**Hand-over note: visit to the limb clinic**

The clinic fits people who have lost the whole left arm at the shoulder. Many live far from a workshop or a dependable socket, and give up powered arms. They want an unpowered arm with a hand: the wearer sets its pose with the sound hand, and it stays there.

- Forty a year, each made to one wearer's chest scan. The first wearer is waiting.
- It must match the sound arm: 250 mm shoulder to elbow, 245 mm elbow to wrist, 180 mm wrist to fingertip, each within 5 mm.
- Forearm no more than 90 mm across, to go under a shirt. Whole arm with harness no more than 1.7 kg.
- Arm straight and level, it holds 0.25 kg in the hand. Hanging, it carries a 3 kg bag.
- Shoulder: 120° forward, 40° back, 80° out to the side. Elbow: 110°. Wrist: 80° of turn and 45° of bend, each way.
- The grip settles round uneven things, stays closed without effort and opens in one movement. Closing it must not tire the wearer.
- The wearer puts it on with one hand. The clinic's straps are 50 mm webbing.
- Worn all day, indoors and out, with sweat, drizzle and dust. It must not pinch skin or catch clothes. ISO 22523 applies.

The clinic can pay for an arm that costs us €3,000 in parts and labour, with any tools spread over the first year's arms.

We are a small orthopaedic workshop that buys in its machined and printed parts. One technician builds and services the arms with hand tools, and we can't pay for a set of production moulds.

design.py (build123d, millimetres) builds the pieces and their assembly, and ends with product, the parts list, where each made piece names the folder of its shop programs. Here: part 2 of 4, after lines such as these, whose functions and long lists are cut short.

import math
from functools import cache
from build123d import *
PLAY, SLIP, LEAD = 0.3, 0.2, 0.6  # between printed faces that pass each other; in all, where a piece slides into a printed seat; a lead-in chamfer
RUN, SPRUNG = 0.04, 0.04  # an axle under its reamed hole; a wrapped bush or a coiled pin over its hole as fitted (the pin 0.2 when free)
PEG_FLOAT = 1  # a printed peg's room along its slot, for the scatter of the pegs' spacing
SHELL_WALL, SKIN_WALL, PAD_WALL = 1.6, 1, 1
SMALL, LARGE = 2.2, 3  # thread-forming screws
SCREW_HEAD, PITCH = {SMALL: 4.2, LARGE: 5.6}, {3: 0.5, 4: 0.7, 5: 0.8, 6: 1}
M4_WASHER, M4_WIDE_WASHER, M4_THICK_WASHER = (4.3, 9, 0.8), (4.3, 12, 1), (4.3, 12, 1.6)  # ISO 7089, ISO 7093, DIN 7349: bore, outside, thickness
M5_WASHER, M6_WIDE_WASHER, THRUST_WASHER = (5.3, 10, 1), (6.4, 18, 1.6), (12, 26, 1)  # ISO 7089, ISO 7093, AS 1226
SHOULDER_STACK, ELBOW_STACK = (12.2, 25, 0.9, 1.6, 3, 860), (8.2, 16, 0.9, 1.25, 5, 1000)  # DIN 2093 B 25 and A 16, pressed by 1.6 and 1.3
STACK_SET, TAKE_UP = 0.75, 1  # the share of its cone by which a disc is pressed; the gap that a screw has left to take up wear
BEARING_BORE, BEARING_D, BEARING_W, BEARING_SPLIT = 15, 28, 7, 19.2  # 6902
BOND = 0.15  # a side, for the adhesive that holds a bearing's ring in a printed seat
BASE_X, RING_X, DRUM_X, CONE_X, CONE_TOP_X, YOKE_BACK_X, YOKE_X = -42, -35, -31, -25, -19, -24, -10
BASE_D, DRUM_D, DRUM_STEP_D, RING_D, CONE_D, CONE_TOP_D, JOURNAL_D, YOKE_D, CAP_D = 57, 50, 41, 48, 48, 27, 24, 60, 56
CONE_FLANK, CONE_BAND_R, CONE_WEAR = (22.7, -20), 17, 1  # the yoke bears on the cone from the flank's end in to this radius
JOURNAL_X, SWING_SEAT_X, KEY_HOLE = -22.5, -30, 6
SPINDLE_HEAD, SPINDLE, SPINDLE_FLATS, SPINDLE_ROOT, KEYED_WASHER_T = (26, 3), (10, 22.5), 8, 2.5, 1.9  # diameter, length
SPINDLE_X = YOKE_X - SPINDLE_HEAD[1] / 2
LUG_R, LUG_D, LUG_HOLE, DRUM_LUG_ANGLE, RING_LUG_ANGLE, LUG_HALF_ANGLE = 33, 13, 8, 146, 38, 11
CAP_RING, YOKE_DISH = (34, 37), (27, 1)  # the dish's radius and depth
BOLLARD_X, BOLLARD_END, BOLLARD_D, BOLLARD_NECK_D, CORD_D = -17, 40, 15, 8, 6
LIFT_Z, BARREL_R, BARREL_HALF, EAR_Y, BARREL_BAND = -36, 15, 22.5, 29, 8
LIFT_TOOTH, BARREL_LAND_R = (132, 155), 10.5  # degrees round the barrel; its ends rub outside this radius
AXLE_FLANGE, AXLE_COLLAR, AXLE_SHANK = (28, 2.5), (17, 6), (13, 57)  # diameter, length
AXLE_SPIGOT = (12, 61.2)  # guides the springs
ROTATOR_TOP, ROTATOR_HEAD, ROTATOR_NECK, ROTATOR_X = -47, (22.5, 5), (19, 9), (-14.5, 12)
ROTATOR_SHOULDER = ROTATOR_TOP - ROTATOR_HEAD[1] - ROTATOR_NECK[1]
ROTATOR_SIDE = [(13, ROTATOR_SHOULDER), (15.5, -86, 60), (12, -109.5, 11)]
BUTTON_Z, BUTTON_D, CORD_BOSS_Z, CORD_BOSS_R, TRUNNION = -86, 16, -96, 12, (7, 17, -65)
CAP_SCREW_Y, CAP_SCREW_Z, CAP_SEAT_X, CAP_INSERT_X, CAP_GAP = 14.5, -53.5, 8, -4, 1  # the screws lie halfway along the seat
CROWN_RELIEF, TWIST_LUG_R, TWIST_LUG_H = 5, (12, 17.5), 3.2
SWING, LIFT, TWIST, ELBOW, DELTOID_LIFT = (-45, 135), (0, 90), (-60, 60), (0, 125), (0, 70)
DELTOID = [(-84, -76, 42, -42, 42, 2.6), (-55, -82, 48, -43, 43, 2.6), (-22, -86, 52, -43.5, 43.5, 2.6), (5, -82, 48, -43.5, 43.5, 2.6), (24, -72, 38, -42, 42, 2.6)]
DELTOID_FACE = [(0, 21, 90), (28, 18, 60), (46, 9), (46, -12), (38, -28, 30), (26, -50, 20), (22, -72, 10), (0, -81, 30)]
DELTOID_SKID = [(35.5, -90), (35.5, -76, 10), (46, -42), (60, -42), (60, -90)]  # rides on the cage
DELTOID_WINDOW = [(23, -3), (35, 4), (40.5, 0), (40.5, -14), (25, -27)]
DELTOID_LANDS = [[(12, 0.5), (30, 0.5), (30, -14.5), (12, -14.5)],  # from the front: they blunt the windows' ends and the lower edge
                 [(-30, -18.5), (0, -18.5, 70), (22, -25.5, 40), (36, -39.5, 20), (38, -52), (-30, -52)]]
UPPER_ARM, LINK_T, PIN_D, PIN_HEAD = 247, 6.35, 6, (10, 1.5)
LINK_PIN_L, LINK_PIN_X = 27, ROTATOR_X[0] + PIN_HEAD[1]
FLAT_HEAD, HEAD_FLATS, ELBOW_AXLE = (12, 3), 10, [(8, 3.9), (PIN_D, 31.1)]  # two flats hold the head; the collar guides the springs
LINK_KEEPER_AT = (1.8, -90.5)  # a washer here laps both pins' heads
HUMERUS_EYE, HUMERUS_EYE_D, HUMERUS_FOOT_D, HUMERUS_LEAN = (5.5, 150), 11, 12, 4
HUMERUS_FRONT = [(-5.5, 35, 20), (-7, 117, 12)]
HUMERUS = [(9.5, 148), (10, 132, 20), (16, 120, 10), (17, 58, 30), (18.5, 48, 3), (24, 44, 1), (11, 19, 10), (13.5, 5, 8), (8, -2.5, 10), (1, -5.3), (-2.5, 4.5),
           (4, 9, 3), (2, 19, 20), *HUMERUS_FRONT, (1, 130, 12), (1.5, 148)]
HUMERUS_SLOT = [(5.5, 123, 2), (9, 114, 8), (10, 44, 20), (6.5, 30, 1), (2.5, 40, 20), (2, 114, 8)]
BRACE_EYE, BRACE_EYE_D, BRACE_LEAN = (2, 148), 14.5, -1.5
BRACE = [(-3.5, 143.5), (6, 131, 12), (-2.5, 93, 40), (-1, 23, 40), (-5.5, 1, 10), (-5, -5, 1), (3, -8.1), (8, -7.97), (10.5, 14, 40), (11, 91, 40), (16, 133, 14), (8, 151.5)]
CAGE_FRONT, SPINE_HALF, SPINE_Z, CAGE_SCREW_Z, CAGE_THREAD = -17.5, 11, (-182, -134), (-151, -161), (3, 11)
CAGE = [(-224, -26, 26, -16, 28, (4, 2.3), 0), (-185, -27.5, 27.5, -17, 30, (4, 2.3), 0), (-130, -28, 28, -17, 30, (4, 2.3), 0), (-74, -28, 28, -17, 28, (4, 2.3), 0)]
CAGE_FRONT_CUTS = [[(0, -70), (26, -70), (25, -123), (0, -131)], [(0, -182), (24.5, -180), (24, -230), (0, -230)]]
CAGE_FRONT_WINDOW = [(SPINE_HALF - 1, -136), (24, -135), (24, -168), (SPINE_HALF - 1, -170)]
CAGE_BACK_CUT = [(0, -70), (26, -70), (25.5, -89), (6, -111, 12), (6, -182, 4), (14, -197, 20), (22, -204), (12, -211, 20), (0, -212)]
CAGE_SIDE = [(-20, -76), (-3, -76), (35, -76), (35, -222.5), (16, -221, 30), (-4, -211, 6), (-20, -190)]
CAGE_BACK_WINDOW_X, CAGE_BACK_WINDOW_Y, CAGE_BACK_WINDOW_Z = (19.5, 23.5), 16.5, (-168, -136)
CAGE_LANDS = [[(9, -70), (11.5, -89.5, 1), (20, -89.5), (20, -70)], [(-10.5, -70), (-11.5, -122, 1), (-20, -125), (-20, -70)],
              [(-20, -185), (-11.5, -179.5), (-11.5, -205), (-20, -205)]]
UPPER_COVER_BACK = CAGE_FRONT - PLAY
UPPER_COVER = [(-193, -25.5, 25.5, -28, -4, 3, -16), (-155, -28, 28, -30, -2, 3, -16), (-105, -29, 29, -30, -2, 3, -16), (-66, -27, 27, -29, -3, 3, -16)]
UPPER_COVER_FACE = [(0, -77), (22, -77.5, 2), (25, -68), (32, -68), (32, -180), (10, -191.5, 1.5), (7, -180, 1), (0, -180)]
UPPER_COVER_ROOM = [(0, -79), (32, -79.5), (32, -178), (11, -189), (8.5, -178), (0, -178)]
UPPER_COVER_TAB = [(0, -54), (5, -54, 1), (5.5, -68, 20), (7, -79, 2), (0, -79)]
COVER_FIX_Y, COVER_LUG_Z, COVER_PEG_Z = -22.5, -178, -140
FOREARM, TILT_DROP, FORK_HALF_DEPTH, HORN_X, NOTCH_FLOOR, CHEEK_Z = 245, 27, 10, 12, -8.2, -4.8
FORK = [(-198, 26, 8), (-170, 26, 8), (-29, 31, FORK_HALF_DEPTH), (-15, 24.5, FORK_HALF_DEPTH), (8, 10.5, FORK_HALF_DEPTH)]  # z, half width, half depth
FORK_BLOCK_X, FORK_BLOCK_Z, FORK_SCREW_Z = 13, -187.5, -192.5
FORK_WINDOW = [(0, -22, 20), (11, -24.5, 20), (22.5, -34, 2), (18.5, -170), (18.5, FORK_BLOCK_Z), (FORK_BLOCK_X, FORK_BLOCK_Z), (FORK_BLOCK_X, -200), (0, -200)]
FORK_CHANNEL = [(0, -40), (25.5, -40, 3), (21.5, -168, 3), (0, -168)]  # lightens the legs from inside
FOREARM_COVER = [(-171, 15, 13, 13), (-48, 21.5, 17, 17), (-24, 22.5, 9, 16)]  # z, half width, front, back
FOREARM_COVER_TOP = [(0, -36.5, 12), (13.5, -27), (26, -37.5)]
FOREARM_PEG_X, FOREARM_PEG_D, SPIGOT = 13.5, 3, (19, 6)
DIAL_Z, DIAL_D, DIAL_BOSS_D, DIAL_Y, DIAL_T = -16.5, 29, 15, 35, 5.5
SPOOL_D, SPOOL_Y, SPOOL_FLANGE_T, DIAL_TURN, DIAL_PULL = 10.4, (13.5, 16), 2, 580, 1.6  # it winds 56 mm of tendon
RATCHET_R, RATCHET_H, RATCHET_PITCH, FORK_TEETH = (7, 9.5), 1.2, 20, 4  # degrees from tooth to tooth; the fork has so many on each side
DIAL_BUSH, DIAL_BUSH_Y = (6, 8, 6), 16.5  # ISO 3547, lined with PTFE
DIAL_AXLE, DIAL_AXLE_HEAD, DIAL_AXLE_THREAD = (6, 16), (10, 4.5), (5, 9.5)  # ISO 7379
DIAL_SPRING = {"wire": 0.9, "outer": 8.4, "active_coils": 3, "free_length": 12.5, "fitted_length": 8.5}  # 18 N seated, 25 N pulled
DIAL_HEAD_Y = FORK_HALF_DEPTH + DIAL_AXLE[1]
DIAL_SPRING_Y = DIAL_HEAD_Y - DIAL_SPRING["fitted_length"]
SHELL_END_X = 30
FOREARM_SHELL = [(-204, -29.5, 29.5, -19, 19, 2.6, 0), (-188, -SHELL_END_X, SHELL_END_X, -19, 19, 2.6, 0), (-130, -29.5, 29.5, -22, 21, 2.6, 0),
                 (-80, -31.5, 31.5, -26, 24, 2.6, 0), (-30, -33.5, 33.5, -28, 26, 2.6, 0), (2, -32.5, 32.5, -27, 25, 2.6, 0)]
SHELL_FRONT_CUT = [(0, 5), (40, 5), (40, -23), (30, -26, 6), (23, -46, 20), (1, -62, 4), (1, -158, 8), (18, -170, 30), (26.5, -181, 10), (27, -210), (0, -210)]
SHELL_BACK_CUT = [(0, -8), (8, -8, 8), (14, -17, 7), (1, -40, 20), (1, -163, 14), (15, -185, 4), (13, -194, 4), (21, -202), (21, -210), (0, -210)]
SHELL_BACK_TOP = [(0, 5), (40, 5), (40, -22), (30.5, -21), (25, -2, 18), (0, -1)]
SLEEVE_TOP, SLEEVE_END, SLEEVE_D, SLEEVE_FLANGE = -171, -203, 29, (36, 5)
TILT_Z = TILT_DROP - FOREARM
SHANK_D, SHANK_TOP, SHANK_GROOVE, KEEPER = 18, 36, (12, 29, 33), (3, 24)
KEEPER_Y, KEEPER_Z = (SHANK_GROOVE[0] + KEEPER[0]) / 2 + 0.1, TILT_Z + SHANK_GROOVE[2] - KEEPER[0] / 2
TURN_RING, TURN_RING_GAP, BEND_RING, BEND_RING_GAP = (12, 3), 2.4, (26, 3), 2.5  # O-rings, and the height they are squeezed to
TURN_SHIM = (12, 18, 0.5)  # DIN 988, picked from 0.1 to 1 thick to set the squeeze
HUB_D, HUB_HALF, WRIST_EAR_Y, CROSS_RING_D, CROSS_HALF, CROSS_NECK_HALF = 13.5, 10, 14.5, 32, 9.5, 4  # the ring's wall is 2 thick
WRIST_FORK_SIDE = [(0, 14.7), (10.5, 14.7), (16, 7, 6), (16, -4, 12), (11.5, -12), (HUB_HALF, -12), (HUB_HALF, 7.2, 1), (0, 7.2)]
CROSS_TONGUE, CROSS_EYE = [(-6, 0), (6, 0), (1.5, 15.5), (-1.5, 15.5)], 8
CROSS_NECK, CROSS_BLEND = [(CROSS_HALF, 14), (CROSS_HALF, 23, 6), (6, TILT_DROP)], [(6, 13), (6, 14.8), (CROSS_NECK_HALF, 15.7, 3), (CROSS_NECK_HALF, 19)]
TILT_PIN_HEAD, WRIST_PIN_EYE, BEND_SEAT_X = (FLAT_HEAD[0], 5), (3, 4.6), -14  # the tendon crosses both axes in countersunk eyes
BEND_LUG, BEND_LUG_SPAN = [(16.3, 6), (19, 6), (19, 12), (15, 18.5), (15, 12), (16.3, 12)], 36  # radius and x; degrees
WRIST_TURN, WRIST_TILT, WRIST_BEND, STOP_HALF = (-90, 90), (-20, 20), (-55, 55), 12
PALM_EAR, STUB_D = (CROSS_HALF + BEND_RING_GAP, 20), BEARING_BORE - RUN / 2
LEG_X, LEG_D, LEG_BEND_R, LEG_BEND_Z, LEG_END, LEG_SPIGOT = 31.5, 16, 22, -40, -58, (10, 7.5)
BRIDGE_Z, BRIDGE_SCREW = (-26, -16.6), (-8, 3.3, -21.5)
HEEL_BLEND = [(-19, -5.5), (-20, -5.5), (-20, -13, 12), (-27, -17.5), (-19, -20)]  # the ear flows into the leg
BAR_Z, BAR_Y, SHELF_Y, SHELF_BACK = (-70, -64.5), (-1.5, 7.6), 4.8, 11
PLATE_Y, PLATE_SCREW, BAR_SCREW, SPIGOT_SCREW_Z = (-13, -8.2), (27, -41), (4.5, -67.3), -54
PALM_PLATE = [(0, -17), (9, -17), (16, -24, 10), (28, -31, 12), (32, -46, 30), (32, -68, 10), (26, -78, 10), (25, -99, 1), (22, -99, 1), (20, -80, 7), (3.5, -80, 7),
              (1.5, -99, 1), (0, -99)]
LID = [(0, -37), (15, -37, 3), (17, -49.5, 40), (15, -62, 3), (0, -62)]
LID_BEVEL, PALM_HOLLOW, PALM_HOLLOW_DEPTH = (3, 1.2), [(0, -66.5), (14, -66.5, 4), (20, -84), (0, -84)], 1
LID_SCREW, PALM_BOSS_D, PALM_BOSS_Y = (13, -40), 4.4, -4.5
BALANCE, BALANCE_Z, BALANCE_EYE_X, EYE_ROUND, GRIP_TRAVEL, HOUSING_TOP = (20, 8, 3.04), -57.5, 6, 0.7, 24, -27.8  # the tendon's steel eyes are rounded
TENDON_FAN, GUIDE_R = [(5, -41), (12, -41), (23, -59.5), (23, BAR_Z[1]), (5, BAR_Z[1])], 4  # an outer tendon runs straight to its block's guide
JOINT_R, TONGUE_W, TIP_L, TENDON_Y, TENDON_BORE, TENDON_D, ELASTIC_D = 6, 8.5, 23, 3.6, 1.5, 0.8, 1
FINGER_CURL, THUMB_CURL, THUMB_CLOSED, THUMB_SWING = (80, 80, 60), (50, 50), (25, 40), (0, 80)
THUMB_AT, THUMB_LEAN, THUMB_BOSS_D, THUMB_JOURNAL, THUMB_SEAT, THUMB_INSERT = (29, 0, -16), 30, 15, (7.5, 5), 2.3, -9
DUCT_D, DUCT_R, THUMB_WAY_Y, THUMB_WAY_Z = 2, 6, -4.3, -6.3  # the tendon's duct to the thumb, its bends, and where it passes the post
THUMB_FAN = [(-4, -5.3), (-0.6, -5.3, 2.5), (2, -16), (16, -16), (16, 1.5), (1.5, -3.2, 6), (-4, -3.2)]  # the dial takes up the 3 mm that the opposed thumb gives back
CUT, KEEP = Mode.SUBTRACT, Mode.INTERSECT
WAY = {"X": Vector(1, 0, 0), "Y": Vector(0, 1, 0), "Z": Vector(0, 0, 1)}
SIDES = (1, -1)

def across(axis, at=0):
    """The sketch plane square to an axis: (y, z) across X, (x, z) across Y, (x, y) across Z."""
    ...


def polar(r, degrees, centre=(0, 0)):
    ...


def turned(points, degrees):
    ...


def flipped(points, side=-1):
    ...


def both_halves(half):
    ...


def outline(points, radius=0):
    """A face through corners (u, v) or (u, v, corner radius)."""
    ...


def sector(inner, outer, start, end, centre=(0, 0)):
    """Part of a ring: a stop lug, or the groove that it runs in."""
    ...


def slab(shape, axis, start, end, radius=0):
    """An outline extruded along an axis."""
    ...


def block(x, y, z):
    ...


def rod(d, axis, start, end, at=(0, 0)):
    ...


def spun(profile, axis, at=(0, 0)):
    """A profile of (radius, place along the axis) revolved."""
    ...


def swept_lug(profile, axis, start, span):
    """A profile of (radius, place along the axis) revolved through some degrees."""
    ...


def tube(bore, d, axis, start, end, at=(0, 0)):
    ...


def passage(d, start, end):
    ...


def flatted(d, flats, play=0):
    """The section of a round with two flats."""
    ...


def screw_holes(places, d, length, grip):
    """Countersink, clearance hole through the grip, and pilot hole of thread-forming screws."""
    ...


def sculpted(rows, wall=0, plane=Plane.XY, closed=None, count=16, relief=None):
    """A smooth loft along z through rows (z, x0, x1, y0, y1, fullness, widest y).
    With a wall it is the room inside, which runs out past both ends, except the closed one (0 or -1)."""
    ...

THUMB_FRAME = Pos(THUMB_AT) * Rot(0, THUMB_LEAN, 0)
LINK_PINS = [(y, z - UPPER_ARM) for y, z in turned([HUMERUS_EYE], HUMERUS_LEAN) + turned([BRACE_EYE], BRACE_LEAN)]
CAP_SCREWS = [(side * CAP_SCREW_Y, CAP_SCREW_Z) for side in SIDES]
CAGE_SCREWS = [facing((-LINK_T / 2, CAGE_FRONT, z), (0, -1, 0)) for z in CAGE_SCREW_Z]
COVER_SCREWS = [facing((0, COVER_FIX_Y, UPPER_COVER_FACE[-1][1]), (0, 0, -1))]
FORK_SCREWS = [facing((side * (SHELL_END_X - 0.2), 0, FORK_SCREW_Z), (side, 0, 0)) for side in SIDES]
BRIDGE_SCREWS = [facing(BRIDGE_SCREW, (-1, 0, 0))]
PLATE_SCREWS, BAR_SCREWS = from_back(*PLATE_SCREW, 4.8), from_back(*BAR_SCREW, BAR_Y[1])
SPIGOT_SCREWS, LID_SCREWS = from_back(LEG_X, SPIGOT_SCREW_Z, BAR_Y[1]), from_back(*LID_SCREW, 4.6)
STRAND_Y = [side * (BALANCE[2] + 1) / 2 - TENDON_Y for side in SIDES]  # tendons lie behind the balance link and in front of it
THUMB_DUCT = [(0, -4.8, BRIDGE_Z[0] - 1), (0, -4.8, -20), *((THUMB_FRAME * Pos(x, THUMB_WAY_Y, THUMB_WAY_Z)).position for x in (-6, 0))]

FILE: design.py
DELTOID_LUG = (-50, -25)  # degrees round the bollard
DELTOID_PIN, DELTOID_PIN_Y = (4, 12), 31.5


def make_shoulder_yoke():
    lift, bollard = (0, LIFT_Z), (BOLLARD_X, 0)
    with BuildPart() as yoke:
        with BuildSketch(across("X", YOKE_BACK_X)):
            Circle(YOKE_D / 2)
        extrude(amount=YOKE_X - YOKE_BACK_X)
        fillet(yoke.edges().group_by(Axis.X)[-1], 1.8)
        with BuildSketch(across("Y")):  # ears, and the bridge between them
            add(outline([(YOKE_BACK_X, -5), (YOKE_X, -5), (YOKE_X, -20, 3), polar(BARREL_R - 0.1, 85, lift), polar(BARREL_R - 0.1, 225, lift), (YOKE_BACK_X, -30, 6)]))
            with Locations(lift):
                Circle(BARREL_R)
        extrude(amount=EAR_Y, both=True)
        add([block((-30, 20), (-BARREL_HALF, BARREL_HALF), (-60, -YOKE_D / 2 - 0.5)), block((YOKE_X, 20), (-BARREL_HALF, BARREL_HALF), (-60, 0))], mode=CUT)
        add(rod(2 * (BARREL_R + PLAY), "Y", -BARREL_HALF, BARREL_HALF, lift), mode=CUT)
        add(slab(sector(BARREL_R - 2.3, BARREL_R + 1, *LIFT_TOOTH, lift), "Y", PLAY - BARREL_BAND, BARREL_BAND - PLAY))
        for side in SIDES:
            add(spun([(0, side * 27), (BOLLARD_NECK_D / 2, side * 27), (BOLLARD_NECK_D / 2, side * (BOLLARD_END - 3), 2), (BOLLARD_D / 2, side * (BOLLARD_END - 2)),
                      (BOLLARD_D / 2, side * BOLLARD_END), (0, side * BOLLARD_END)], "Y", bollard))
            add(slab(sector(5, 9, DELTOID_LUG[0], DELTOID_LUG[1] + DELTOID_LIFT[1], bollard), "Y", side * (BOLLARD_END - 1.2), side * BOLLARD_END), mode=CUT)
            add(rod(DELTOID_PIN[0], "Y", side * 28, side * BOLLARD_END, bollard), mode=CUT)
        skirt = DRUM_LUG_ANGLE + LUG_HALF_ANGLE + SWING[1], DRUM_LUG_ANGLE + 360 - LUG_HALF_ANGLE + SWING[0]  # its ends meet the drum's lug
        add(slab(sector(DRUM_D / 2 + 0.4, YOKE_D / 2 - 0.5, *skirt), "X", YOKE_BACK_X - 5, YOKE_BACK_X))
        (rim_r, rim_x), back = CONE_FLANK, CONE_TOP_X + CONE_WEAR
        slope = (CONE_TOP_X - rim_x) / (rim_r - CONE_TOP_D / 2)
        add(spun([(JOURNAL_D / 2 - 0.5, JOURNAL_X), (0, JOURNAL_X), (0, YOKE_BACK_X), (CONE_D / 2 + 2 * PLAY, YOKE_BACK_X),
                  *((r, rim_x + slope * (rim_r - r)) for r in (rim_r + 2 * PLAY, CONE_BAND_R)), (CONE_BAND_R - 1, back), (JOURNAL_D / 2, back),
                  (JOURNAL_D / 2, JOURNAL_X + 0.5)], "X"), mode=CUT)
        add([rod(SPINDLE_HEAD[0] + PLAY, "X", SPINDLE_X, YOKE_X), rod(SPINDLE[0] + SLIP, "X", SPINDLE_X - SPINDLE_ROOT - 0.5, YOKE_X),
             slab(flatted(SPINDLE[0], SPINDLE_FLATS, SLIP), "X", JOURNAL_X, YOKE_X), tube(*CAP_RING, "X", YOKE_X - 2, YOKE_X)], mode=CUT)
        add(spun([(CAP_RING[1] / 2 - 0.5, YOKE_X), (CAP_RING[1] / 2 - 0.5, YOKE_X - YOKE_DISH[1]), (YOKE_DISH[0] - 3, YOKE_X - YOKE_DISH[1], 6), (YOKE_DISH[0], YOKE_X)], "X"),
            mode=CUT)  # its face is dished inside the rim
        add([rod(AXLE_COLLAR[0], "Y", -EAR_Y, 0, lift), rod(AXLE_SHANK[0], "Y", 0, EAR_Y, lift)], mode=CUT)
    return yoke.part


def make_shoulder_cap():
    with BuildPart() as cap:
        add(spun([(0, YOKE_X), (CAP_D / 2, YOKE_X), (CAP_D / 2, YOKE_X + 3, 2), (16, YOKE_X + 5.5, 30), (0, YOKE_X + 5.5)], "X"))
        with BuildSketch(across("X", YOKE_X + 2)):
            add(outline(both_halves([(0, 24), (17.5, 24, 15), (15, -6, 40), (10, -22), (0, -22)])))
        extrude(amount=7)
        chamfer(cap.edges().group_by(Axis.X)[-1], 2)
        add(slab([(-15, -19.5), (YOKE_X + 5, -19.5), (0, -8), (5, -8), (5, -35), (-15, -35)], "Y", -30, 30), mode=CUT)
        add(tube(BUTTON_D, BUTTON_D + 2, "X", YOKE_X + 8, YOKE_X + 10, (0, 5)), mode=CUT)
        add(rod(26.6, "X", YOKE_X, YOKE_X + 3), mode=CUT)
        add(tube(CAP_RING[0] + 0.3, CAP_RING[1] - 0.3, "X", YOKE_X - 1.8, YOKE_X))
    return cap.part


@cache
def barrel_whole():
    """Barrel and cap as one. They grip the rotator's head and neck on four lands, like two vees, which leaves their crowns free of bending."""
    foot, head_z, lift = ROTATOR_SHOULDER + PLAY, ROTATOR_TOP - ROTATOR_HEAD[1], (0, LIFT_Z)
    land, head_r, neck_r = BARREL_HALF - SLIP / 2, ROTATOR_HEAD[0] / 2, ROTATOR_NECK[0] / 2
    seat = [(0, ROTATOR_TOP + PLAY), (head_r, ROTATOR_TOP + PLAY), (head_r, head_z), (neck_r, head_z), (neck_r, foot + LEAD), (neck_r + LEAD, foot), (0, foot)]
    with BuildPart() as barrel:
        with BuildSketch(across("Y")):
            with Locations(lift):
                Circle(BARREL_R)
            add(outline([(-BARREL_R, LIFT_Z), (-BARREL_R, LIFT_Z - 18, 3), (BARREL_R, LIFT_Z - 18, 3), (BARREL_R, LIFT_Z)]))
        extrude(amount=land - LEAD, both=True)
        for side in SIDES:  # the chamfered lands lead it in between the ears, which the springs then close on them
            add(spun([(r, side * y) for r, y in ((BARREL_LAND_R - LEAD, land - LEAD), (BARREL_LAND_R, land), (BARREL_R - LEAD, land), (BARREL_R, land - LEAD))], "Y", lift))
            add(slab(sector(BARREL_R - 0.5, BARREL_R + 1, 0, 180, lift), "Y", side * BARREL_BAND, side * (BARREL_BAND + 0.6)), mode=CUT)  # seams beside the band
        with BuildSketch(across("Z", LIFT_Z - 16)):
            Ellipse(BARREL_R - 0.4, 21)
        with BuildSketch(across("Z", foot)):
            Ellipse(13.5, TWIST_LUG_R[1] + 0.5)
        loft()
        add([rod(10, "X", CAP_INSERT_X - 6, CAP_SEAT_X, at) for at in CAP_SCREWS])
        add([rod(AXLE_SHANK[0], "Y", -BARREL_HALF, BARREL_HALF, lift), spun(seat, "Z")], mode=CUT)
        add(spun([(r and r + 0.4, z) for r, z in seat], "Z") & block((-20, 20), (-CROWN_RELIEF, CROWN_RELIEF), (-70, 0)), mode=CUT)
        for at in CAP_SCREWS:  # the inserts go in from behind, and are drawn against a shoulder
            add([rod(4.4, "X", CAP_INSERT_X, BARREL_R, at), rod(5, "X", -BARREL_R, CAP_INSERT_X, at)], mode=CUT)
    return barrel.part


CAP_TOP = LIFT_Z - 9


def make_barrel():
    groove = ROTATOR_SHOULDER, ROTATOR_SHOULDER + TWIST_LUG_H + PLAY
    with BuildPart() as barrel:
        add(barrel_whole())
        add(block((0, 20), (-30, 30), (-70, CAP_TOP)), mode=CUT)
        add(slab(sector(BARREL_R - 2.6, BARREL_R + 1, LIFT_TOOTH[0] - LIFT[1], LIFT_TOOTH[1], (0, LIFT_Z)), "Y", -BARREL_BAND, BARREL_BAND), mode=CUT)
        add(slab(sector(TWIST_LUG_R[0] - PLAY, 25, 180 + TWIST[0] - STOP_HALF, 180 + TWIST[1] + STOP_HALF), "Z", *groove), mode=CUT)
        add(block((-BARREL_R, 0), (-CROWN_RELIEF, CROWN_RELIEF), groove), mode=CUT)  # lets the stop lug in
    return barrel.part


def make_barrel_cap():
    """Stands off the barrel, so that its sprung screws squeeze the rotator's head and neck."""
    with BuildPart() as cap:
        add(barrel_whole())
        add(block((CAP_GAP, 20), (-30, 30), (-70, CAP_TOP - PLAY)), mode=KEEP)
        pocket = [(CAP_SCREW_Y - 4.8, CAP_SCREW_Z + 4.8, 4.8), (30, CAP_SCREW_Z + 4.8), (30, -70), (CAP_SCREW_Y - 4.8, -70)]
        add([slab(flipped(pocket, side), "X", CAP_SEAT_X, 20) for side in SIDES], mode=CUT)
    return cap.part


LINK_PIN_DEPTH = LINK_PIN_L + 1


def make_rotator():
    head_z = ROTATOR_TOP - ROTATOR_HEAD[1]
    with BuildPart() as rotator:
        with BuildSketch(across("X", ROTATOR_X[0])):
            add(outline(both_halves(ROTATOR_SIDE)))
        extrude(amount=ROTATOR_X[1] - ROTATOR_X[0])
        for face, radius in ((0, 1.5), (-1, 4)):
            fillet([e for e in rotator.edges().group_by(Axis.X)[face] if e.center().Z < ROTATOR_SHOULDER - 1], radius)
        for start, length, r in ((LINK_T, 10, CORD_BOSS_R), (LINK_T + 10, 3, CORD_BOSS_R + 1.5)):  # the shock cord's boss and its lip
            with BuildSketch(across("X", start)):
                with Locations((0, (BUTTON_Z + CORD_BOSS_Z) / 2)):
                    SlotCenterToCenter(BUTTON_Z - CORD_BOSS_Z, 2 * r, rotation=90)
            extrude(amount=length)
        fillet(rotator.edges().group_by(Axis.X)[-1], 2)
        add(tube(BUTTON_D - 1.6, BUTTON_D, "X", LINK_T + 12, LINK_T + 14, (0, BUTTON_Z)), mode=CUT)
        add(spun([(0, ROTATOR_TOP), (ROTATOR_HEAD[0] / 2, ROTATOR_TOP, 0.6), (ROTATOR_HEAD[0] / 2, head_z), (ROTATOR_NECK[0] / 2, head_z),
                  (ROTATOR_NECK[0] / 2, ROTATOR_SHOULDER, 1), (11, ROTATOR_SHOULDER), (0, ROTATOR_SHOULDER - 1)], "Z"))
        add(rod(TRUNNION[0], "Y", -TRUNNION[1], TRUNNION[1], (0, TRUNNION[2])))
        (inner, outer), top = TWIST_LUG_R, ROTATOR_SHOULDER + TWIST_LUG_H
        add(swept_lug([(inner, top), (outer, top), (outer, ROTATOR_SHOULDER - 3), (inner, ROTATOR_SHOULDER - 6)], "Z", 180 - STOP_HALF, 2 * STOP_HALF))
        add([block((-LINK_T - 0.2, LINK_T + 0.2), (-20, 20), (-115, -90)), rod(5, "X", ROTATOR_X[0], -LINK_T, LINK_KEEPER_AT)], mode=CUT)  # for the links
        add(slab(both_halves([(7, -67), (7, -83)]), "X", ROTATOR_X[0], LINK_T, 3), mode=CUT)  # lightens it from the inner side
        for at in LINK_PINS:
            add([rod(PIN_HEAD[0] + 0.5, "X", -15, LINK_PIN_X, at), rod(PIN_D, "X", LINK_PIN_X, LINK_PIN_X + LINK_PIN_DEPTH, at)], mode=CUT)
    return rotator.part


AXLE_THREAD, PIN_THREAD, WRIST_THREAD = (6, 15, 18), (4, 10, 12), (4, 8, 10)  # size, depth of the thread, depth of the drill's full diameter


def tapped_end(thread, end):
    """The profile of a tapped hole in a shaft's lower end, from the mouth to the drill's point."""
    d, depth, drilled = thread
    core = (d - PITCH[d]) / 2
    return [(d / 2, end), (d / 2, end + depth), (core, end + depth), (core, end + drilled), (0, end + drilled + 0.6 * core)]


def shank(steps):
    """The profile below a head, from the diameter and reach of each step, with its running clearance and lead-in."""
    points, top = [], 0
    for d, reach in steps:
        r = (d - RUN) / 2
        points, top = points + [(r, -top), (r, 0.5 - reach), (r - 0.5, -reach)], reach
    return [p for p, before in zip(points, [(0, 0), *points]) if math.dist(p, before) > 0.01]


def headed_pin(head, steps, thread=None):
    (d, high), end = head, -steps[-1][1]
    with BuildPart() as pin:
        with BuildSketch(Plane.XZ):
            add(outline([(0, high), (d / 2, high), (d / 2, 0), *shank(steps), *(tapped_end(thread, end) if thread else [(0, end)])]))
        revolve(axis=Axis.Z)
    return pin.part


def two_flats(width, start, end):
    return [block((side * width / 2, side * width), (-width, width), (start, end)) for side in SIDES]


def make_swing_spindle():
    """Its head is the boss in the yoke's middle. Its flats key yoke and washer, so that no torque of the swing reaches the screw."""
    with BuildPart() as spindle:
        add(headed_pin(SPINDLE_HEAD, [SPINDLE], AXLE_THREAD))
        chamfer(spindle.edges().group_by(Axis.Z)[-1], LEAD)
        add(two_flats(SPINDLE_FLATS, -SPINDLE[1], -SPINDLE_ROOT), mode=CUT)
    return spindle.part


def make_keyed_washer():
    """Rubs on the drum, and carries the swing's springs round with the spindle"""
    with BuildPart() as washer:
        with BuildSketch():
            Circle(SHOULDER_STACK[1] / 2)
            add(flatted(SPINDLE[0], SPINDLE_FLATS, SLIP), mode=CUT)
        extrude(amount=KEYED_WASHER_T)
    return washer.part


def make_lift_axle():
    return headed_pin(AXLE_FLANGE, [AXLE_COLLAR, AXLE_SHANK, AXLE_SPIGOT], AXLE_THREAD)


def make_link_pin():
    return headed_pin(PIN_HEAD, [(PIN_D, LINK_PIN_L)])


def make_elbow_axle():
    """A spanner holds its head while the screw is set."""
    with BuildPart() as axle:
        add(headed_pin(FLAT_HEAD, ELBOW_AXLE, PIN_THREAD))
        add(two_flats(HEAD_FLATS, 0, FLAT_HEAD[1]), mode=CUT)
    return axle.part


BEND_HEAD_X = PALM_EAR[1] - FLAT_HEAD[1]
TILT_PIN, BEND_PIN = (TILT_PIN_HEAD, HUB_HALF, HUB_HALF + WRIST_EAR_Y - TAKE_UP), (FLAT_HEAD, BEND_HEAD_X, BEND_HEAD_X - BEND_SEAT_X - TAKE_UP)


def eyed_pin(head, eye_at, length):
    """The flats of its head sit in a pocket, and keep the eye in line with the tendon."""
    (eye, mouth), r = (d / 2 for d in WRIST_PIN_EYE), (PIN_D - RUN) / 2
    with BuildPart() as pin:
        add(headed_pin(head, [(PIN_D, length)], WRIST_THREAD))
        add(two_flats(HEAD_FLATS, 0, head[1]), mode=CUT)
        half = [(0, r + 1), (mouth + 1, r + 1), (eye, r + eye - mouth, EYE_ROUND)]
        add(spun(half + [(radius, -y, *rounded) for radius, y, *rounded in half[::-1]], "Y", (0, -eye_at)), mode=CUT)
    return pin.part


def make_wrist_pin():
    return eyed_pin(*TILT_PIN)


def make_bend_pin():
    """Draws the palm's two ears together on the O-ring"""
    return eyed_pin(*BEND_PIN)


def make_deltoid_shell():
    """Hangs on the bollards, and rides up on the arm when that is lifted."""
    bollard = (BOLLARD_X, 0)
    with BuildPart() as shell:
        add(sculpted(DELTOID))
        add(slab(both_halves(DELTOID_FACE), "X", BOLLARD_X - 9, 60), mode=KEEP)
        add(sculpted(DELTOID, SHELL_WALL) - slab(DELTOID_SKID, "Y", -10, 10), mode=CUT)
        for side in SIDES:
            add(slab(flipped(DELTOID_WINDOW, side), "X", 4, 60, 1.5), mode=CUT)
            add([slab(land, "Y", side * 20, side * 50) for land in DELTOID_LANDS], mode=CUT)
            add(rod(BOLLARD_D, "Y", side * (BOLLARD_END + 0.2), side * (BOLLARD_END + 2.6), bollard))
            add(slab(sector(5.3, BOLLARD_D / 2 - 0.1, *DELTOID_LUG, bollard), "Y", side * (BOLLARD_END - 1), side * (BOLLARD_END + 1)))
        add(rod(DELTOID_PIN[0] + 0.4, "Y", -50, 50, bollard), mode=CUT)
        add(block((20, 60), (-19, 19), (-3.5, -2.5)), mode=CUT)  # slit between band and tongue
    return shell.part


# Upper arm

def arm_link(shape, eye, eye_d, lean, side, foot_d=0, slot=None):
    with BuildPart() as link:
        with BuildSketch(across("X")):
            add(outline(turned(shape, lean)))
            with Locations(turned([eye], lean)):
                Circle(eye_d / 2)
            if foot_d:
                Circle(foot_d / 2)
            if slot:
                add(outline(turned(slot, lean)), mode=CUT)
            with Locations((0, 0), *turned([eye], lean)):
                Circle(PIN_D / 2, mode=CUT)
        extrude(amount=side * LINK_T)
    return link.part


def humerus_blank():
    return arm_link(HUMERUS, HUMERUS_EYE, HUMERUS_EYE_D, HUMERUS_LEAN, -1, HUMERUS_FOOT_D, HUMERUS_SLOT)


def humerus_front(z):
    """The point of its front edge at a height above the elbow."""
    (y0, z0, _), (y1, z1, _) = turned(HUMERUS_FRONT, HUMERUS_LEAN)
    return Vector(-LINK_T / 2, y0 + (y1 - y0) * (z - z0) / (z1 - z0), z)


def make_humerus():
    with BuildPart() as link:
        add(humerus_blank())
        for z in CAGE_SCREW_Z:  # M3 through the front rail
            mouth = humerus_front(UPPER_ARM + z)
            add(passage(CAGE_THREAD[0], mouth - WAY["Y"], mouth + WAY["Y"] * CAGE_THREAD[1]), mode=CUT)
    return link.part


def make_brace():
    """Its flat foot stands on the fork's floor when the elbow is straight."""
    return arm_link(BRACE, BRACE_EYE, BRACE_EYE_D, BRACE_LEAN, 1)


def make_cage():
    front_edge = [(y, z - UPPER_ARM) for y, z, _ in turned(HUMERUS_FRONT, HUMERUS_LEAN)]
    with BuildPart() as cage:
        add(sculpted(CAGE))
        add(slab(CAGE_SIDE, "X", -40, 40), mode=KEEP)
        add(sculpted(CAGE, SHELL_WALL), mode=CUT)
        add([slab(both_halves(half), "Y", -30, 0) for half in CAGE_FRONT_CUTS], mode=CUT)
        add(slab(both_halves(CAGE_BACK_CUT), "Y", 0, 40), mode=CUT)
        for side in SIDES:
            add([slab(flipped(CAGE_FRONT_WINDOW, side), "Y", -30, 0), block([side * x for x in CAGE_BACK_WINDOW_X], (0, 40), CAGE_BACK_WINDOW_Z)], mode=CUT)
            add(block((side * CAGE_BACK_WINDOW_X[0], side * 30), (CAGE_BACK_WINDOW_Y, 40), CAGE_BACK_WINDOW_Z), mode=CUT)  # blunts the window's edge
        add([slab(land, "X", -40, 40) for land in CAGE_LANDS], mode=CUT)
        with BuildSketch(across("Z", SPINE_Z[0])):  # the spine straddles both links
            add(outline(both_halves([(0, CAGE_FRONT), (SPINE_HALF, CAGE_FRONT, 2), (SPINE_HALF - 2, 0, 1), (0, 0)])))
        extrude(amount=SPINE_Z[1] - SPINE_Z[0])
        add(slab(front_edge + [(5, z) for _, z in front_edge[::-1]], "X", -LINK_T - 0.2, LINK_T + 0.2), mode=CUT)
        for z in (COVER_LUG_Z, COVER_PEG_Z):  # lugs for the cover
            add(slab(both_halves([(0, COVER_FIX_Y - 3.5), (4, COVER_FIX_Y - 3.5, 3), (4, CAGE_FRONT), (0, CAGE_FRONT)]), "Z", z, z + 6))
        add(rod(3.2, "Z", COVER_PEG_Z, COVER_PEG_Z + 6, (0, COVER_FIX_Y)), mode=CUT)
        sunk = spun([(0, 2), (3.45, 2), (3.45, 0.1), (1.7, -1.65), (1.7, -10), (0, -10)], "Z")  # ISO 10642 M3
        add([place * sunk for place in CAGE_SCREWS] + screw_holes(COVER_SCREWS, SMALL, 8, 2), mode=CUT)
    return cage.part

def make_upper_cover():
    with BuildPart() as cover:
        add(sculpted(UPPER_COVER))
        add(slab(both_halves(UPPER_COVER_FACE), "Y", -40, UPPER_COVER_BACK), mode=KEEP)
        add(sculpted(UPPER_COVER, SHELL_WALL) & slab(both_halves(UPPER_COVER_ROOM), "Y", -40, 0), mode=CUT)
        add(slab(both_halves(UPPER_COVER_TAB), "Y", -30.5, -28))
        add(block((-3.5, 3.5), (-29, COVER_FIX_Y + 3), (COVER_PEG_Z - 4, COVER_PEG_Z - 0.2)))
        add(rod(3, "Z", COVER_PEG_Z - 1, COVER_PEG_Z + 3.5, (0, COVER_FIX_Y)))
        add(screw_holes(COVER_SCREWS, SMALL, 8, 2), mode=CUT)
    return cover.part


# Forearm

def facets(half, front, back, flat, side):
    """An eight-sided section with flats to the front, the back and the sides."""
    return outline(both_halves([(flat, -front), (half, -side), (half, side), (flat, back)]))


def ratchet_teeth(angles, play=0):
    """Teeth on the fork's back, round the dial's axis: the dial rides up their ramps as it winds, and their square faces hold it."""
    radii, top = (RATCHET_R[0] - play, RATCHET_R[1] + play), FORK_HALF_DEPTH + RATCHET_H
    corners = [(-0.4, FORK_HALF_DEPTH - 0.5), (-0.4, top), (-0.3, top), (0.4, FORK_HALF_DEPTH), (0.4, FORK_HALF_DEPTH - 0.5)]  # share of the pitch, y
    tooth = Solid.make_loft([Wire.make_polygon([(r, y, r * math.radians(share * RATCHET_PITCH)) for share, y in corners]) for r in radii], ruled=True)
    return [Rot(0, -angle, 0) * tooth for angle in angles]


def make_forearm_fork():
    dial, cheek = (0, DIAL_Z), LINK_T + RUN
    with BuildPart() as fork:
        for z, half, depth in FORK:
            with BuildSketch(across("Z", z)):
                add(facets(half, depth, depth, half - 4.5, depth - 5))
        loft(ruled=True)
        add(slab(both_halves([(0, 7.5), (6.5, 7.5, 7), (FORK_HALF_DEPTH + 0.5, -9), (FORK_HALF_DEPTH + 0.5, -200), (0, -200)]), "X", -40, 40), mode=KEEP)
        add([slab(both_halves(FORK_WINDOW), "Y", -15, 15), slab(both_halves(FORK_CHANNEL), "Y", -4.5, 4.5)], mode=CUT)
        add(slab(both_halves([(cheek + PLAY, NOTCH_FLOOR), (cheek + PLAY, CHEEK_Z), (cheek, CHEEK_Z), (cheek, 7.5 - 2 * LEAD), (cheek + 2 * LEAD, 7.5 + 2 * LEAD)]),
                 "Y", -15, 15), mode=CUT)  # the slot's cheeks are milled to the links; its mouth leads them in
        add(slab(turned([p[:2] for p in BRACE[3:6]] + [(5, 0), (5, 23)], BRACE_LEAN + ELBOW[1]), "X", -cheek, cheek), mode=CUT)
        add([rod(PIN_D, "X", -20, 20), *(rod(M6_WIDE_WASHER[1] + 2 * PLAY, "X", side * HORN_X, side * 30) for side in SIDES)], mode=CUT)
        add(block((-LINK_T, LINK_T), (-15, -6), (-25, DIAL_Z + 4.8)), mode=CUT)
        add(rod(DIAL_AXLE_THREAD[0] + 1, "Y", -1.5, 15, dial), mode=CUT)
        with Locations((0, 0, DIAL_Z)):
            add(ratchet_teeth([side + (k - (FORK_TEETH - 1) / 2) * RATCHET_PITCH for side in (0, 180) for k in range(FORK_TEETH)]))
        add([rod(3, "X", side * 24, side * 32, (0, -21)) for side in SIDES], mode=CUT)  # a blind hole in each shoulder
        with BuildSketch(across("Z", -22)):  # a hole locates the cover's one peg, and a slot clocks the other
            with Locations((FOREARM_PEG_X, 0)):
                Circle((FOREARM_PEG_D + SLIP) / 2)
            with Locations((-FOREARM_PEG_X, 0)):
                SlotOverall(FOREARM_PEG_D + PEG_FLOAT, FOREARM_PEG_D + SLIP)
        extrude(amount=-8, mode=CUT)
        add(screw_holes(FORK_SCREWS, LARGE, 20, 3.5), mode=CUT)
    return fork.part


DIAL_BACK, DIAL_BORE, BUTTON_SKIRT, BUTTON_BARB = DIAL_Y + DIAL_T, DIAL_AXLE_HEAD[0] + 0.4, 6, 0.4
WINDING_R, TENDON_ANCHOR = (SPOOL_D + TENDON_D) / 2, (0, 7.8)


def make_grip_dial():
    """Knob, spool and ratchet wheel in one. Pulled until the step in its bore meets the axle's head, it is clear of the fork's teeth."""
    face, stem, bore, step, seat = FORK_HALF_DEPTH, 6.8, DIAL_BORE / 2, DIAL_HEAD_Y - DIAL_PULL, DIAL_SPRING["outer"] / 2 + 0.2
    groove, rim, flange = DIAL_BACK - BUTTON_SKIRT, RATCHET_R[1], SPOOL_Y[1] + SPOOL_FLANGE_T
    lip, bush = DIAL_AXLE[0] / 2 + PLAY, DIAL_BUSH[1] / 2
    with BuildPart() as dial:
        add(spun([(bush, face), (rim, face), (rim, SPOOL_Y[0], 0.5), (SPOOL_D / 2, SPOOL_Y[0]), (SPOOL_D / 2, SPOOL_Y[1]), (rim, SPOOL_Y[1], 0.5), (rim, flange), (stem, flange),
                  (stem, DIAL_Y), (DIAL_D / 2, DIAL_Y, 1), (DIAL_D / 2, DIAL_BACK, 1.5), (bore, DIAL_BACK), (bore, step), (seat, step), (seat, DIAL_SPRING_Y),
                  (lip, DIAL_SPRING_Y), (lip, DIAL_BUSH_Y), (bush, DIAL_BUSH_Y)], "Y"))
        with BuildSketch(across("Y", DIAL_BACK + 1)):
            with PolarLocations(DIAL_D / 2, 4, start_angle=-10):
                RectangleRounded(6, 4, 1)
        extrude(amount=DIAL_T + 2, mode=CUT)
        add(ratchet_teeth(range(RATCHET_PITCH // 2, 360, RATCHET_PITCH), PLAY), mode=CUT)
        add(rod(DIAL_BORE + 2 * BUTTON_BARB + 0.2, "Y", groove - 0.1, groove + 1.5), mode=CUT)  # for the button's barbs
        add(rod(TENDON_BORE, "Y", SPOOL_Y[1], flange, TENDON_ANCHOR), mode=CUT)  # the tendon's knot lies outside the flange, in reach through the shell's window
    return dial.part


def make_dial_button():
    """Snaps into the dial over the axle's head."""
    skirt, tip = DIAL_BORE / 2 - 0.1, DIAL_BACK - BUTTON_SKIRT
    barb = DIAL_BORE / 2 + BUTTON_BARB
    with BuildPart() as button:
        add(spun([(0, DIAL_BACK + 2), (DIAL_BOSS_D / 2 - 1, DIAL_BACK + 2, 1.5), (DIAL_BOSS_D / 2, DIAL_BACK), (skirt, DIAL_BACK), (skirt, tip + 1.45), (barb, tip + 1.45),
                  (barb, tip + 1.1), (skirt, tip), (skirt - 0.9, tip), (skirt - 0.9, DIAL_BACK), (0, DIAL_BACK)], "Y"))
        with BuildSketch(across("Y", DIAL_BACK)):  # leaves four fingers
            Rectangle(14, 4)
            Rectangle(4, 14)
        extrude(amount=BUTTON_SKIRT, mode=CUT)
    return button.part


def forearm_cover_body(wall=0):
    top = [(x, z - 2 * wall, *r) for x, z, *r in FOREARM_COVER_TOP]
    with BuildPart() as body:
        for z, half, front, back in FOREARM_COVER:
            with BuildSketch(across("Z", z + wall)):
                add(facets(half - wall, front - wall, back - wall, 7 - wall / 3, 6 - wall / 2))
        loft(ruled=True)
        add(slab(both_halves(top + [(26, -180), (0, -180)]), "Y", -20, 20), mode=KEEP)
    return body.part


TENDON_RUN = Vector(-WINDING_R, sum(SPOOL_Y) / 2, DIAL_Z), Vector(0, 0, SLEEVE_TOP - SPIGOT[1])  # straight from the spool to the wrist
GUIDE_TUBE, COVER_VENT = (3, 5.4), (4, 10)


def make_forearm_cover():
    """A tube inside it leads the tendon, on a wire needle, to the funnels of the wrist."""
    top, end = TENDON_RUN
    with BuildPart() as blank:
        add(forearm_cover_body())
        add(spun([(0, SLEEVE_TOP), (SPIGOT[0] / 2, SLEEVE_TOP), (SPIGOT[0] / 2, end.Z, 0.6), (0, end.Z)], "Z"))
    with BuildPart() as cover:
        add(blank.part)
        add([forearm_cover_body(SHELL_WALL), rod(14, "Z", SLEEVE_TOP - 10, SLEEVE_TOP + 5), rod(6, "Z", -42, -25, COVER_VENT)], mode=CUT)
        add([passage(GUIDE_TUBE[1], top, end - WAY["Z"]) & blank.part, block((-8, 8), (-0.8, 0.8), (end.Z, SLEEVE_TOP))])
        add(passage(GUIDE_TUBE[0], top, end - WAY["Z"]), mode=CUT)
        add([rod(FOREARM_PEG_D, "Z", -29, -23.5, (side * FOREARM_PEG_X, 0)) for side in SIDES])
    return cover.part


def make_forearm_shell():
    with BuildPart() as shell:
        add(sculpted(FOREARM_SHELL))
        add(sculpted(FOREARM_SHELL, SHELL_WALL), mode=CUT)
        add(slab(both_halves(SHELL_FRONT_CUT), "Y", -40, -4), mode=CUT)
        add([slab(both_halves(half), "Y", -5, 40) for half in (SHELL_BACK_CUT, SHELL_BACK_TOP)], mode=CUT)
        add(block((-40, 40), (-40, 40), (-210, -200.5)), mode=CUT)
        for side in SIDES:
            add(rod(8, "X", side * FORK[0][1], side * (SHELL_END_X - 1), (0, FORK_SCREW_Z)))
            for face in SIDES:  # ribs that straddle the fork's leg
                add(block((side * 22.5, side * 29.8), (face * FORK_HALF_DEPTH, face * (FORK_HALF_DEPTH + 1.6)), (-72, -60)))
        add(screw_holes(FORK_SCREWS, LARGE, 20, 4), mode=CUT)
    return shell.part


# Wrist

def make_wrist_sleeve():
    ceiling, flange_top = TILT_Z + SHANK_TOP + TURN_RING_GAP + TURN_SHIM[2], SLEEVE_END + SLEEVE_FLANGE[1]
    bore, seat = SHANK_D / 2 + 0.2, SPIGOT[0] / 2 + 0.2
    leg = FORK[0][2] + 0.1
    with BuildPart() as sleeve:
        with BuildSketch(Plane.XZ):
            add(outline([(seat, SLEEVE_TOP, 0.4), (SLEEVE_D / 2, SLEEVE_TOP, 0.6), (SLEEVE_D / 2, flange_top), (SLEEVE_FLANGE[0] / 2, flange_top, 0.6),
                         (SLEEVE_FLANGE[0] / 2, SLEEVE_END, 0.6), (bore, SLEEVE_END), (bore, ceiling), (1.8, ceiling), (2.8, SLEEVE_TOP - SPIGOT[1] - PLAY),
                         (seat, SLEEVE_TOP - SPIGOT[1] - PLAY)]))
        revolve(axis=Axis.Z)
        for side in SIDES:
            add(block((side * 10, side * 16), (-leg - 3, leg + 3), (SLEEVE_END + 1, FORK_BLOCK_Z - 2)))
            add(block((side * FORK_BLOCK_X, side * 20), (-leg, leg), (flange_top, SLEEVE_TOP)), mode=CUT)  # channels that key it in the fork
            add([block((side * FORK_BLOCK_X, side * 20), (-20, 20), (z, z + 1.8)) for z in (flange_top, FORK_BLOCK_Z - 3.8)], mode=CUT)  # two notches across the lugs
            add(rod(KEEPER[0], "X", -20, 20, (side * KEEPER_Y, KEEPER_Z)), mode=CUT)
        add(slab(sector(8, 11.8, 90 + WRIST_TURN[0] - STOP_HALF, 90 + WRIST_TURN[1] + STOP_HALF), "Z", SLEEVE_END, SLEEVE_END + 3), mode=CUT)
        add([*screw_holes(FORK_SCREWS, LARGE, 22, 4), rod(4.5, "Y", -20, 0, (0, SLEEVE_TOP - 11))], mode=CUT)  # the port in front shows that the O-ring is in
    return sleeve.part


def make_wrist_fork():
    groove_d, groove_low, groove_high = SHANK_GROOVE
    shoulder = WRIST_FORK_SIDE[0][1]
    left, right = turned(CROSS_TONGUE, WRIST_TILT[1]), turned(CROSS_TONGUE, WRIST_TILT[0])
    with BuildPart() as fork:
        with BuildSketch(across("X")):
            add(outline(both_halves(WRIST_FORK_SIDE)))
        extrude(amount=10, both=True)
        add(slab(both_halves([(0, 16), (9.5, 16), (9.5, -3, 10), (4, -12, 4), (0, -12)]), "Y", -20, 20), mode=KEEP)
        add(slab(both_halves([(5.5, -17), (11, -11), (11, 11), (5.5, 17)]), "Z", -15, 16), mode=KEEP)
        add(spun([(0, 10), (SHANK_D / 2, 10), (SHANK_D / 2, groove_low), (groove_d / 2, groove_low), (groove_d / 2, groove_high), (SHANK_D / 2, groove_high),
                  (SHANK_D / 2, SHANK_TOP, 0.5), (0, SHANK_TOP)], "Z"))
        add(slab(sector(8, 11.5, 90 - STOP_HALF, 90 + STOP_HALF), "Z", shoulder - 3, shoulder + 3))  # stop lug
        add(slab([left[0], right[1], right[2], (0, 17.5), left[3]], "Y", -CROSS_NECK_HALF - PLAY, CROSS_NECK_HALF + PLAY), mode=CUT)  # the tongue's pocket ends the tilt
        add([spun([(0, 10), (1.5, 10), (1.5, SHANK_TOP - 3), (3, SHANK_TOP), (0, SHANK_TOP)], "Z"), rod(PIN_D, "Y", -20, 0)], mode=CUT)
        add(block((-10, 10), (-WRIST_EAR_Y, -20), (-10, 10)), mode=CUT)  # the washer's seat
        # The pin's head slides through the back ear, which stands clear, and presses the hub on the front one
        add([block((-10, 10), (0, HUB_HALF + PLAY), (-15, WRIST_FORK_SIDE[-1][1])), slab(flatted(TILT_PIN_HEAD[0], HEAD_FLATS, SLIP), "Y", 0, 20)], mode=CUT)
    return fork.part


def make_cross_link():
    web, tilt = CROSS_HALF - BEARING_W, (0, TILT_DROP)
    with BuildPart() as link:
        with BuildSketch(across("X")):
            Circle(CROSS_RING_D / 2)
        extrude(amount=CROSS_HALF, both=True)
        with BuildSketch(across("Y")):
            with Locations(tilt):
                add(outline(CROSS_TONGUE))
            add(outline(both_halves(CROSS_NECK)))
        extrude(amount=CROSS_NECK_HALF, both=True)
        add(slab(both_halves(CROSS_BLEND), "X", PLAY - BEND_LUG[0][1], BEND_LUG[0][1] - PLAY))  # beside the blends, the neck's faces stop the palm's lugs
        end = [(0, HUB_HALF), (HUB_D / 2 - LEAD, HUB_HALF), (HUB_D / 2, HUB_HALF - LEAD)]
        add(spun(end + [(r, -y) for r, y in end[::-1]], "Y", tilt))
        add([rod(PIN_D, "Y", -HUB_HALF, HUB_HALF, tilt), rod(CROSS_EYE, "X", -web, web)], mode=CUT)
        for side in SIDES:  # 6902 seats, whose shoulders touch the outer rings only
            add(spun([(0, side * (web - 0.5)), (12, side * (web - 0.5)), (12, side * web), (BEARING_D / 2 + BOND, side * web),
                      (BEARING_D / 2 + BOND, side * CROSS_HALF), (0, side * CROSS_HALF)], "X"), mode=CUT)
        add(slab(both_halves([(0.8, 13), (2.6, 0), (18, -11), (0, -26)]), "X", -0.9, 0.9), mode=CUT)  # the tendon's way through both axes
        add(slab([(0.9, 0), (0.9, 18), (2.5, TILT_DROP - 3), (1.5, TILT_DROP), (8, TILT_DROP + 17), (-8, TILT_DROP + 17), (-1.5, TILT_DROP), (-2.5, TILT_DROP - 3),
                  (-0.9, 18), (-0.9, 0)], "Y", -0.9, 0.9), mode=CUT)
    return link.part


# Palm

@cache
def palm_frame():
    """The half on the thumb's side, before the features that only one half has."""
    centre, web, stub = (LEG_X - LEG_BEND_R, LEG_BEND_Z), CROSS_HALF - BEARING_W, STUB_D / 2
    stop = WRIST_BEND[1] + math.degrees(math.asin(CROSS_NECK_HALF / BEND_LUG[1][0]))
    with BuildPart() as frame:
        with BuildSketch(across("X", PALM_EAR[0])):
            Circle(CROSS_RING_D / 2)
            add(outline(both_halves([(12, -10), (8.1, -16, 8), (8.1, BRIDGE_Z[0] - 1.5, 3)])))
        extrude(amount=PALM_EAR[1] - PALM_EAR[0])
        chamfer(frame.edges().group_by(Axis.X)[-1], 1.2)
        add(spun([(0, web), (stub - 0.5, web), (stub, web + 0.5), (stub, CROSS_HALF + 0.7), (BEND_RING[0] / 2, CROSS_HALF + 0.7), (BEND_RING[0] / 2, PALM_EAR[0]),
                  (0, PALM_EAR[0])], "X"))  # the stub slides out of its bearing when the O-ring is renewed
        necks = [Rot(angle, 0, 0) * block((0, 20), (-CROSS_NECK_HALF, CROSS_NECK_HALF), (0, 25)) for angle in WRIST_BEND]
        add([swept_lug(BEND_LUG, "X", start, BEND_LUG_SPAN).cut(*necks) for start in (89 + stop, 91 - stop - BEND_LUG_SPAN)])
        add(slab(both_halves([(7, BRIDGE_Z[0]), (7, BRIDGE_Z[1])]), "X", 0, PALM_EAR[0], 2))
        with BuildSketch(across("Z", LEG_BEND_Z)) as leg:
            with Locations((LEG_X, 0)):
                Circle(LEG_D / 2)
        extrude(amount=LEG_END - LEG_BEND_Z)
        revolve(across("Z", LEG_BEND_Z) * leg.sketch_local, Axis((centre[0], 0, centre[1]), (0, -1, 0)), 74)
        add([rod(LEG_SPIGOT[0] + 0.2, "Z", LEG_END, LEG_END + LEG_SPIGOT[1] + PLAY, (LEG_X, 0)), rod(PIN_D + PLAY, "X", 0, PALM_EAR[1])], mode=CUT)
        add(spun([(0, -30), (DUCT_D / 2, -30), (DUCT_D / 2, BRIDGE_Z[1] - 2), (DUCT_D, BRIDGE_Z[1]), (0, BRIDGE_Z[1])], "Z"), mode=CUT)
        add(screw_holes(PLATE_SCREWS[:1], SMALL, 16, 13) + screw_holes(SPIGOT_SCREWS[:1], SMALL, 10, 2.7), mode=CUT)
        add([rod(SCREW_HEAD[SMALL] + 0.2, "Y", 6, 10, PLATE_SCREW), rod(PALM_BOSS_D + PLAY, "Y", -10, PALM_BOSS_Y, PLATE_SCREW)], mode=CUT)
    return frame.part


THUMB_LUG = (100, 130)  # degrees round the post


@cache
def thumb_duct():
    """The tendon's line from the balance link up into the bridge and over to the thumb's post, and the duct round it."""
    with BuildPart() as duct:
        with BuildLine() as way:
            FilletPolyline(*THUMB_DUCT, radius=DUCT_R)
        with BuildSketch(Plane(THUMB_DUCT[0])):
            Circle(DUCT_D / 2)
        sweep()
    return way.wire(), duct.part


def make_thumb_frame():
    with BuildPart() as frame:
        add(palm_frame())
        add(tube(12, 18, "X", CROSS_HALF, PALM_EAR[0]))  # the shoulder that passes the springs' thrust to the inner ring
        with Locations(THUMB_FRAME):
            add(rod(THUMB_BOSS_D, "Z", THUMB_INSERT - 6, 0))
            add([rod(THUMB_JOURNAL[0] + PLAY, "Z", -THUMB_JOURNAL[1] - 0.5, 0), rod(4.4, "Z", THUMB_INSERT, 0), rod(5, "Z", -25, THUMB_INSERT),
                 slab(sector(5.2, 8, THUMB_LUG[0] - THUMB_SWING[1], THUMB_LUG[1]), "Z", -1.8, 0), slab(THUMB_FAN, "Z", THUMB_WAY_Z - 1.1, THUMB_WAY_Z + 1.1)], mode=CUT)
        add([*screw_holes(BRIDGE_SCREWS, LARGE, 16, 8), thumb_duct()[1], slab(flatted(FLAT_HEAD[0], HEAD_FLATS, SLIP), "X", BEND_HEAD_X, PALM_EAR[1])], mode=CUT)
    return frame.part


def make_heel_frame():
    with BuildPart() as frame:
        add(palm_frame().mirror(Plane.YZ))
        add(slab(HEEL_BLEND, "Y", -4.5, 4.5))
        add([*screw_holes(BRIDGE_SCREWS, LARGE, 16, 8), rod(SCREW_HEAD[LARGE] + 0.2, "X", -40, BRIDGE_SCREW[0] - 1, BRIDGE_SCREW[1:]), thumb_duct()[1]], mode=CUT)
        add(rod(M4_WASHER[1] + 2 * SLIP, "X", -PALM_EAR[1], BEND_SEAT_X), mode=CUT)  # for the bend's springs
    return frame.part


def palm_bosses(screw):
    """A pair of screw bosses that locate a plate as well"""
    return [rod(PALM_BOSS_D, "Y", PLATE_Y[1], PALM_BOSS_Y, (side * screw[0], screw[1])) for side in SIDES]


def make_palm_plate():
    front, back = PLATE_Y
    floor = BALANCE[2] / 2 - TENDON_Y + 0.2
    low = BALANCE_Z - BALANCE[1] / 2
    with BuildPart() as plate:
        with BuildSketch(across("Y", back)):
            add(outline(both_halves(PALM_PLATE)))
        extrude(amount=back - front)
        add(slab(both_halves([(0, front), (25, front, 20), (33, back - 1.5), (33, 0), (0, 0)]), "Z", -110, 0), mode=KEEP)  # crowned both ways
        add(slab([(0, -10), (back - 1.5, -16), (front - 0.5, -32, 30), (front - 0.5, -70, 30), (back - 2, -100), (0, -100)], "X", -40, 40), mode=KEEP)
        add(slab(both_halves([(0, HOUSING_TOP), (11.5, HOUSING_TOP, 1), (19, -35, 6), (21, BAR_Z[1] + 0.2, 1), (0, BAR_Z[1] + 0.2)]), "Y", back, 4.6))  # the balance link's housing
        add([rod(5.2, "Y", back, BAR_Y[0], (side * BAR_SCREW[0], BAR_SCREW[1])) for side in SIDES])
        add(palm_bosses(PLATE_SCREW))
        with BuildSketch(across("Y", PALM_BOSS_Y)):  # takes the lid's bosses
            with Locations((0, LID_SCREW[1])):
                SlotCenterToCenter(2 * LID_SCREW[0], PALM_BOSS_D + PLAY)
        extrude(amount=PALM_BOSS_Y - back, mode=CUT)
        with BuildSketch(across("Y", back)):
            add(outline(both_halves(LID)))
            offset(amount=0.25)
        extrude(amount=6, mode=CUT)
        for y, grown in ((front - 0.5, LID_BEVEL[0]), (front + LID_BEVEL[1], 0)):
            with BuildSketch(across("Y", y)):
                add(outline(both_halves(LID)))
                offset(amount=grown + 0.1)
        loft(mode=CUT)
        add(slab(both_halves(PALM_HOLLOW), "Y", front - 1, front + PALM_HOLLOW_DEPTH), mode=CUT)
        add(slab([(-14, -37), (0, -30.5, 22), (14, -37), (14, -39), (-14, -39)], "Y", front - 1, front + 2), mode=CUT)  # finger notch
        stroke = low, low + BALANCE[1] + GRIP_TRAVEL
        add([block((-BALANCE[0] / 2 - PLAY, BALANCE[0] / 2 + PLAY), (back, floor), stroke), block((-8, 8), (back, floor + 1), stroke)], mode=CUT)
        add(slab(both_halves([(9, -38), (9, -61)]), "Y", floor + 2.6, 6, 2), mode=CUT)
        add([block((-0.8, 0.8), (front, 0), z) for z in ((-27, -10), (-72, -68))], mode=CUT)
        add(slab([(STRAND_Y[1] - 1, HOUSING_TOP), (0.6, HOUSING_TOP), (floor + 1, low + BALANCE[1]), (STRAND_Y[1] - 1, low)], "X", -DUCT_D / 2, DUCT_D / 2), mode=CUT)
        for side in SIDES:
            add([slab(flipped(TENDON_FAN, side), "Y", STRAND_Y[1] - 1, 0.2 - TENDON_Y),
                 block((side * TENDON_FAN[0][0], side * (BALANCE[0] / 2 + PLAY)), (STRAND_Y[1], floor + 1), (BAR_Z[1], low))], mode=CUT)
        add(screw_holes(PLATE_SCREWS, SMALL, 16, 9) + screw_holes(BAR_SCREWS, SMALL, 16, 9) + screw_holes(LID_SCREWS, SMALL, 16, 13), mode=CUT)
    return plate.part


def make_palm_lid():
    front, back = PLATE_Y
    with BuildPart() as lid:
        with BuildSketch(across("Y", back)):
            add(outline(both_halves(LID)))
        extrude(amount=back - front)
        chamfer(lid.edges().group_by(Axis.Y)[0], 0.5)
        add([block((x - 1, x + 1), (back, -TENDON_Y - BALANCE[2] / 2 - 0.2), (-61, -37)) for x in (-2.6, 2.6)])  # rails over the balance link
        add(palm_bosses(LID_SCREW))
        add(screw_holes(LID_SCREWS, SMALL, 16, 9), mode=CUT)
    return lid.part
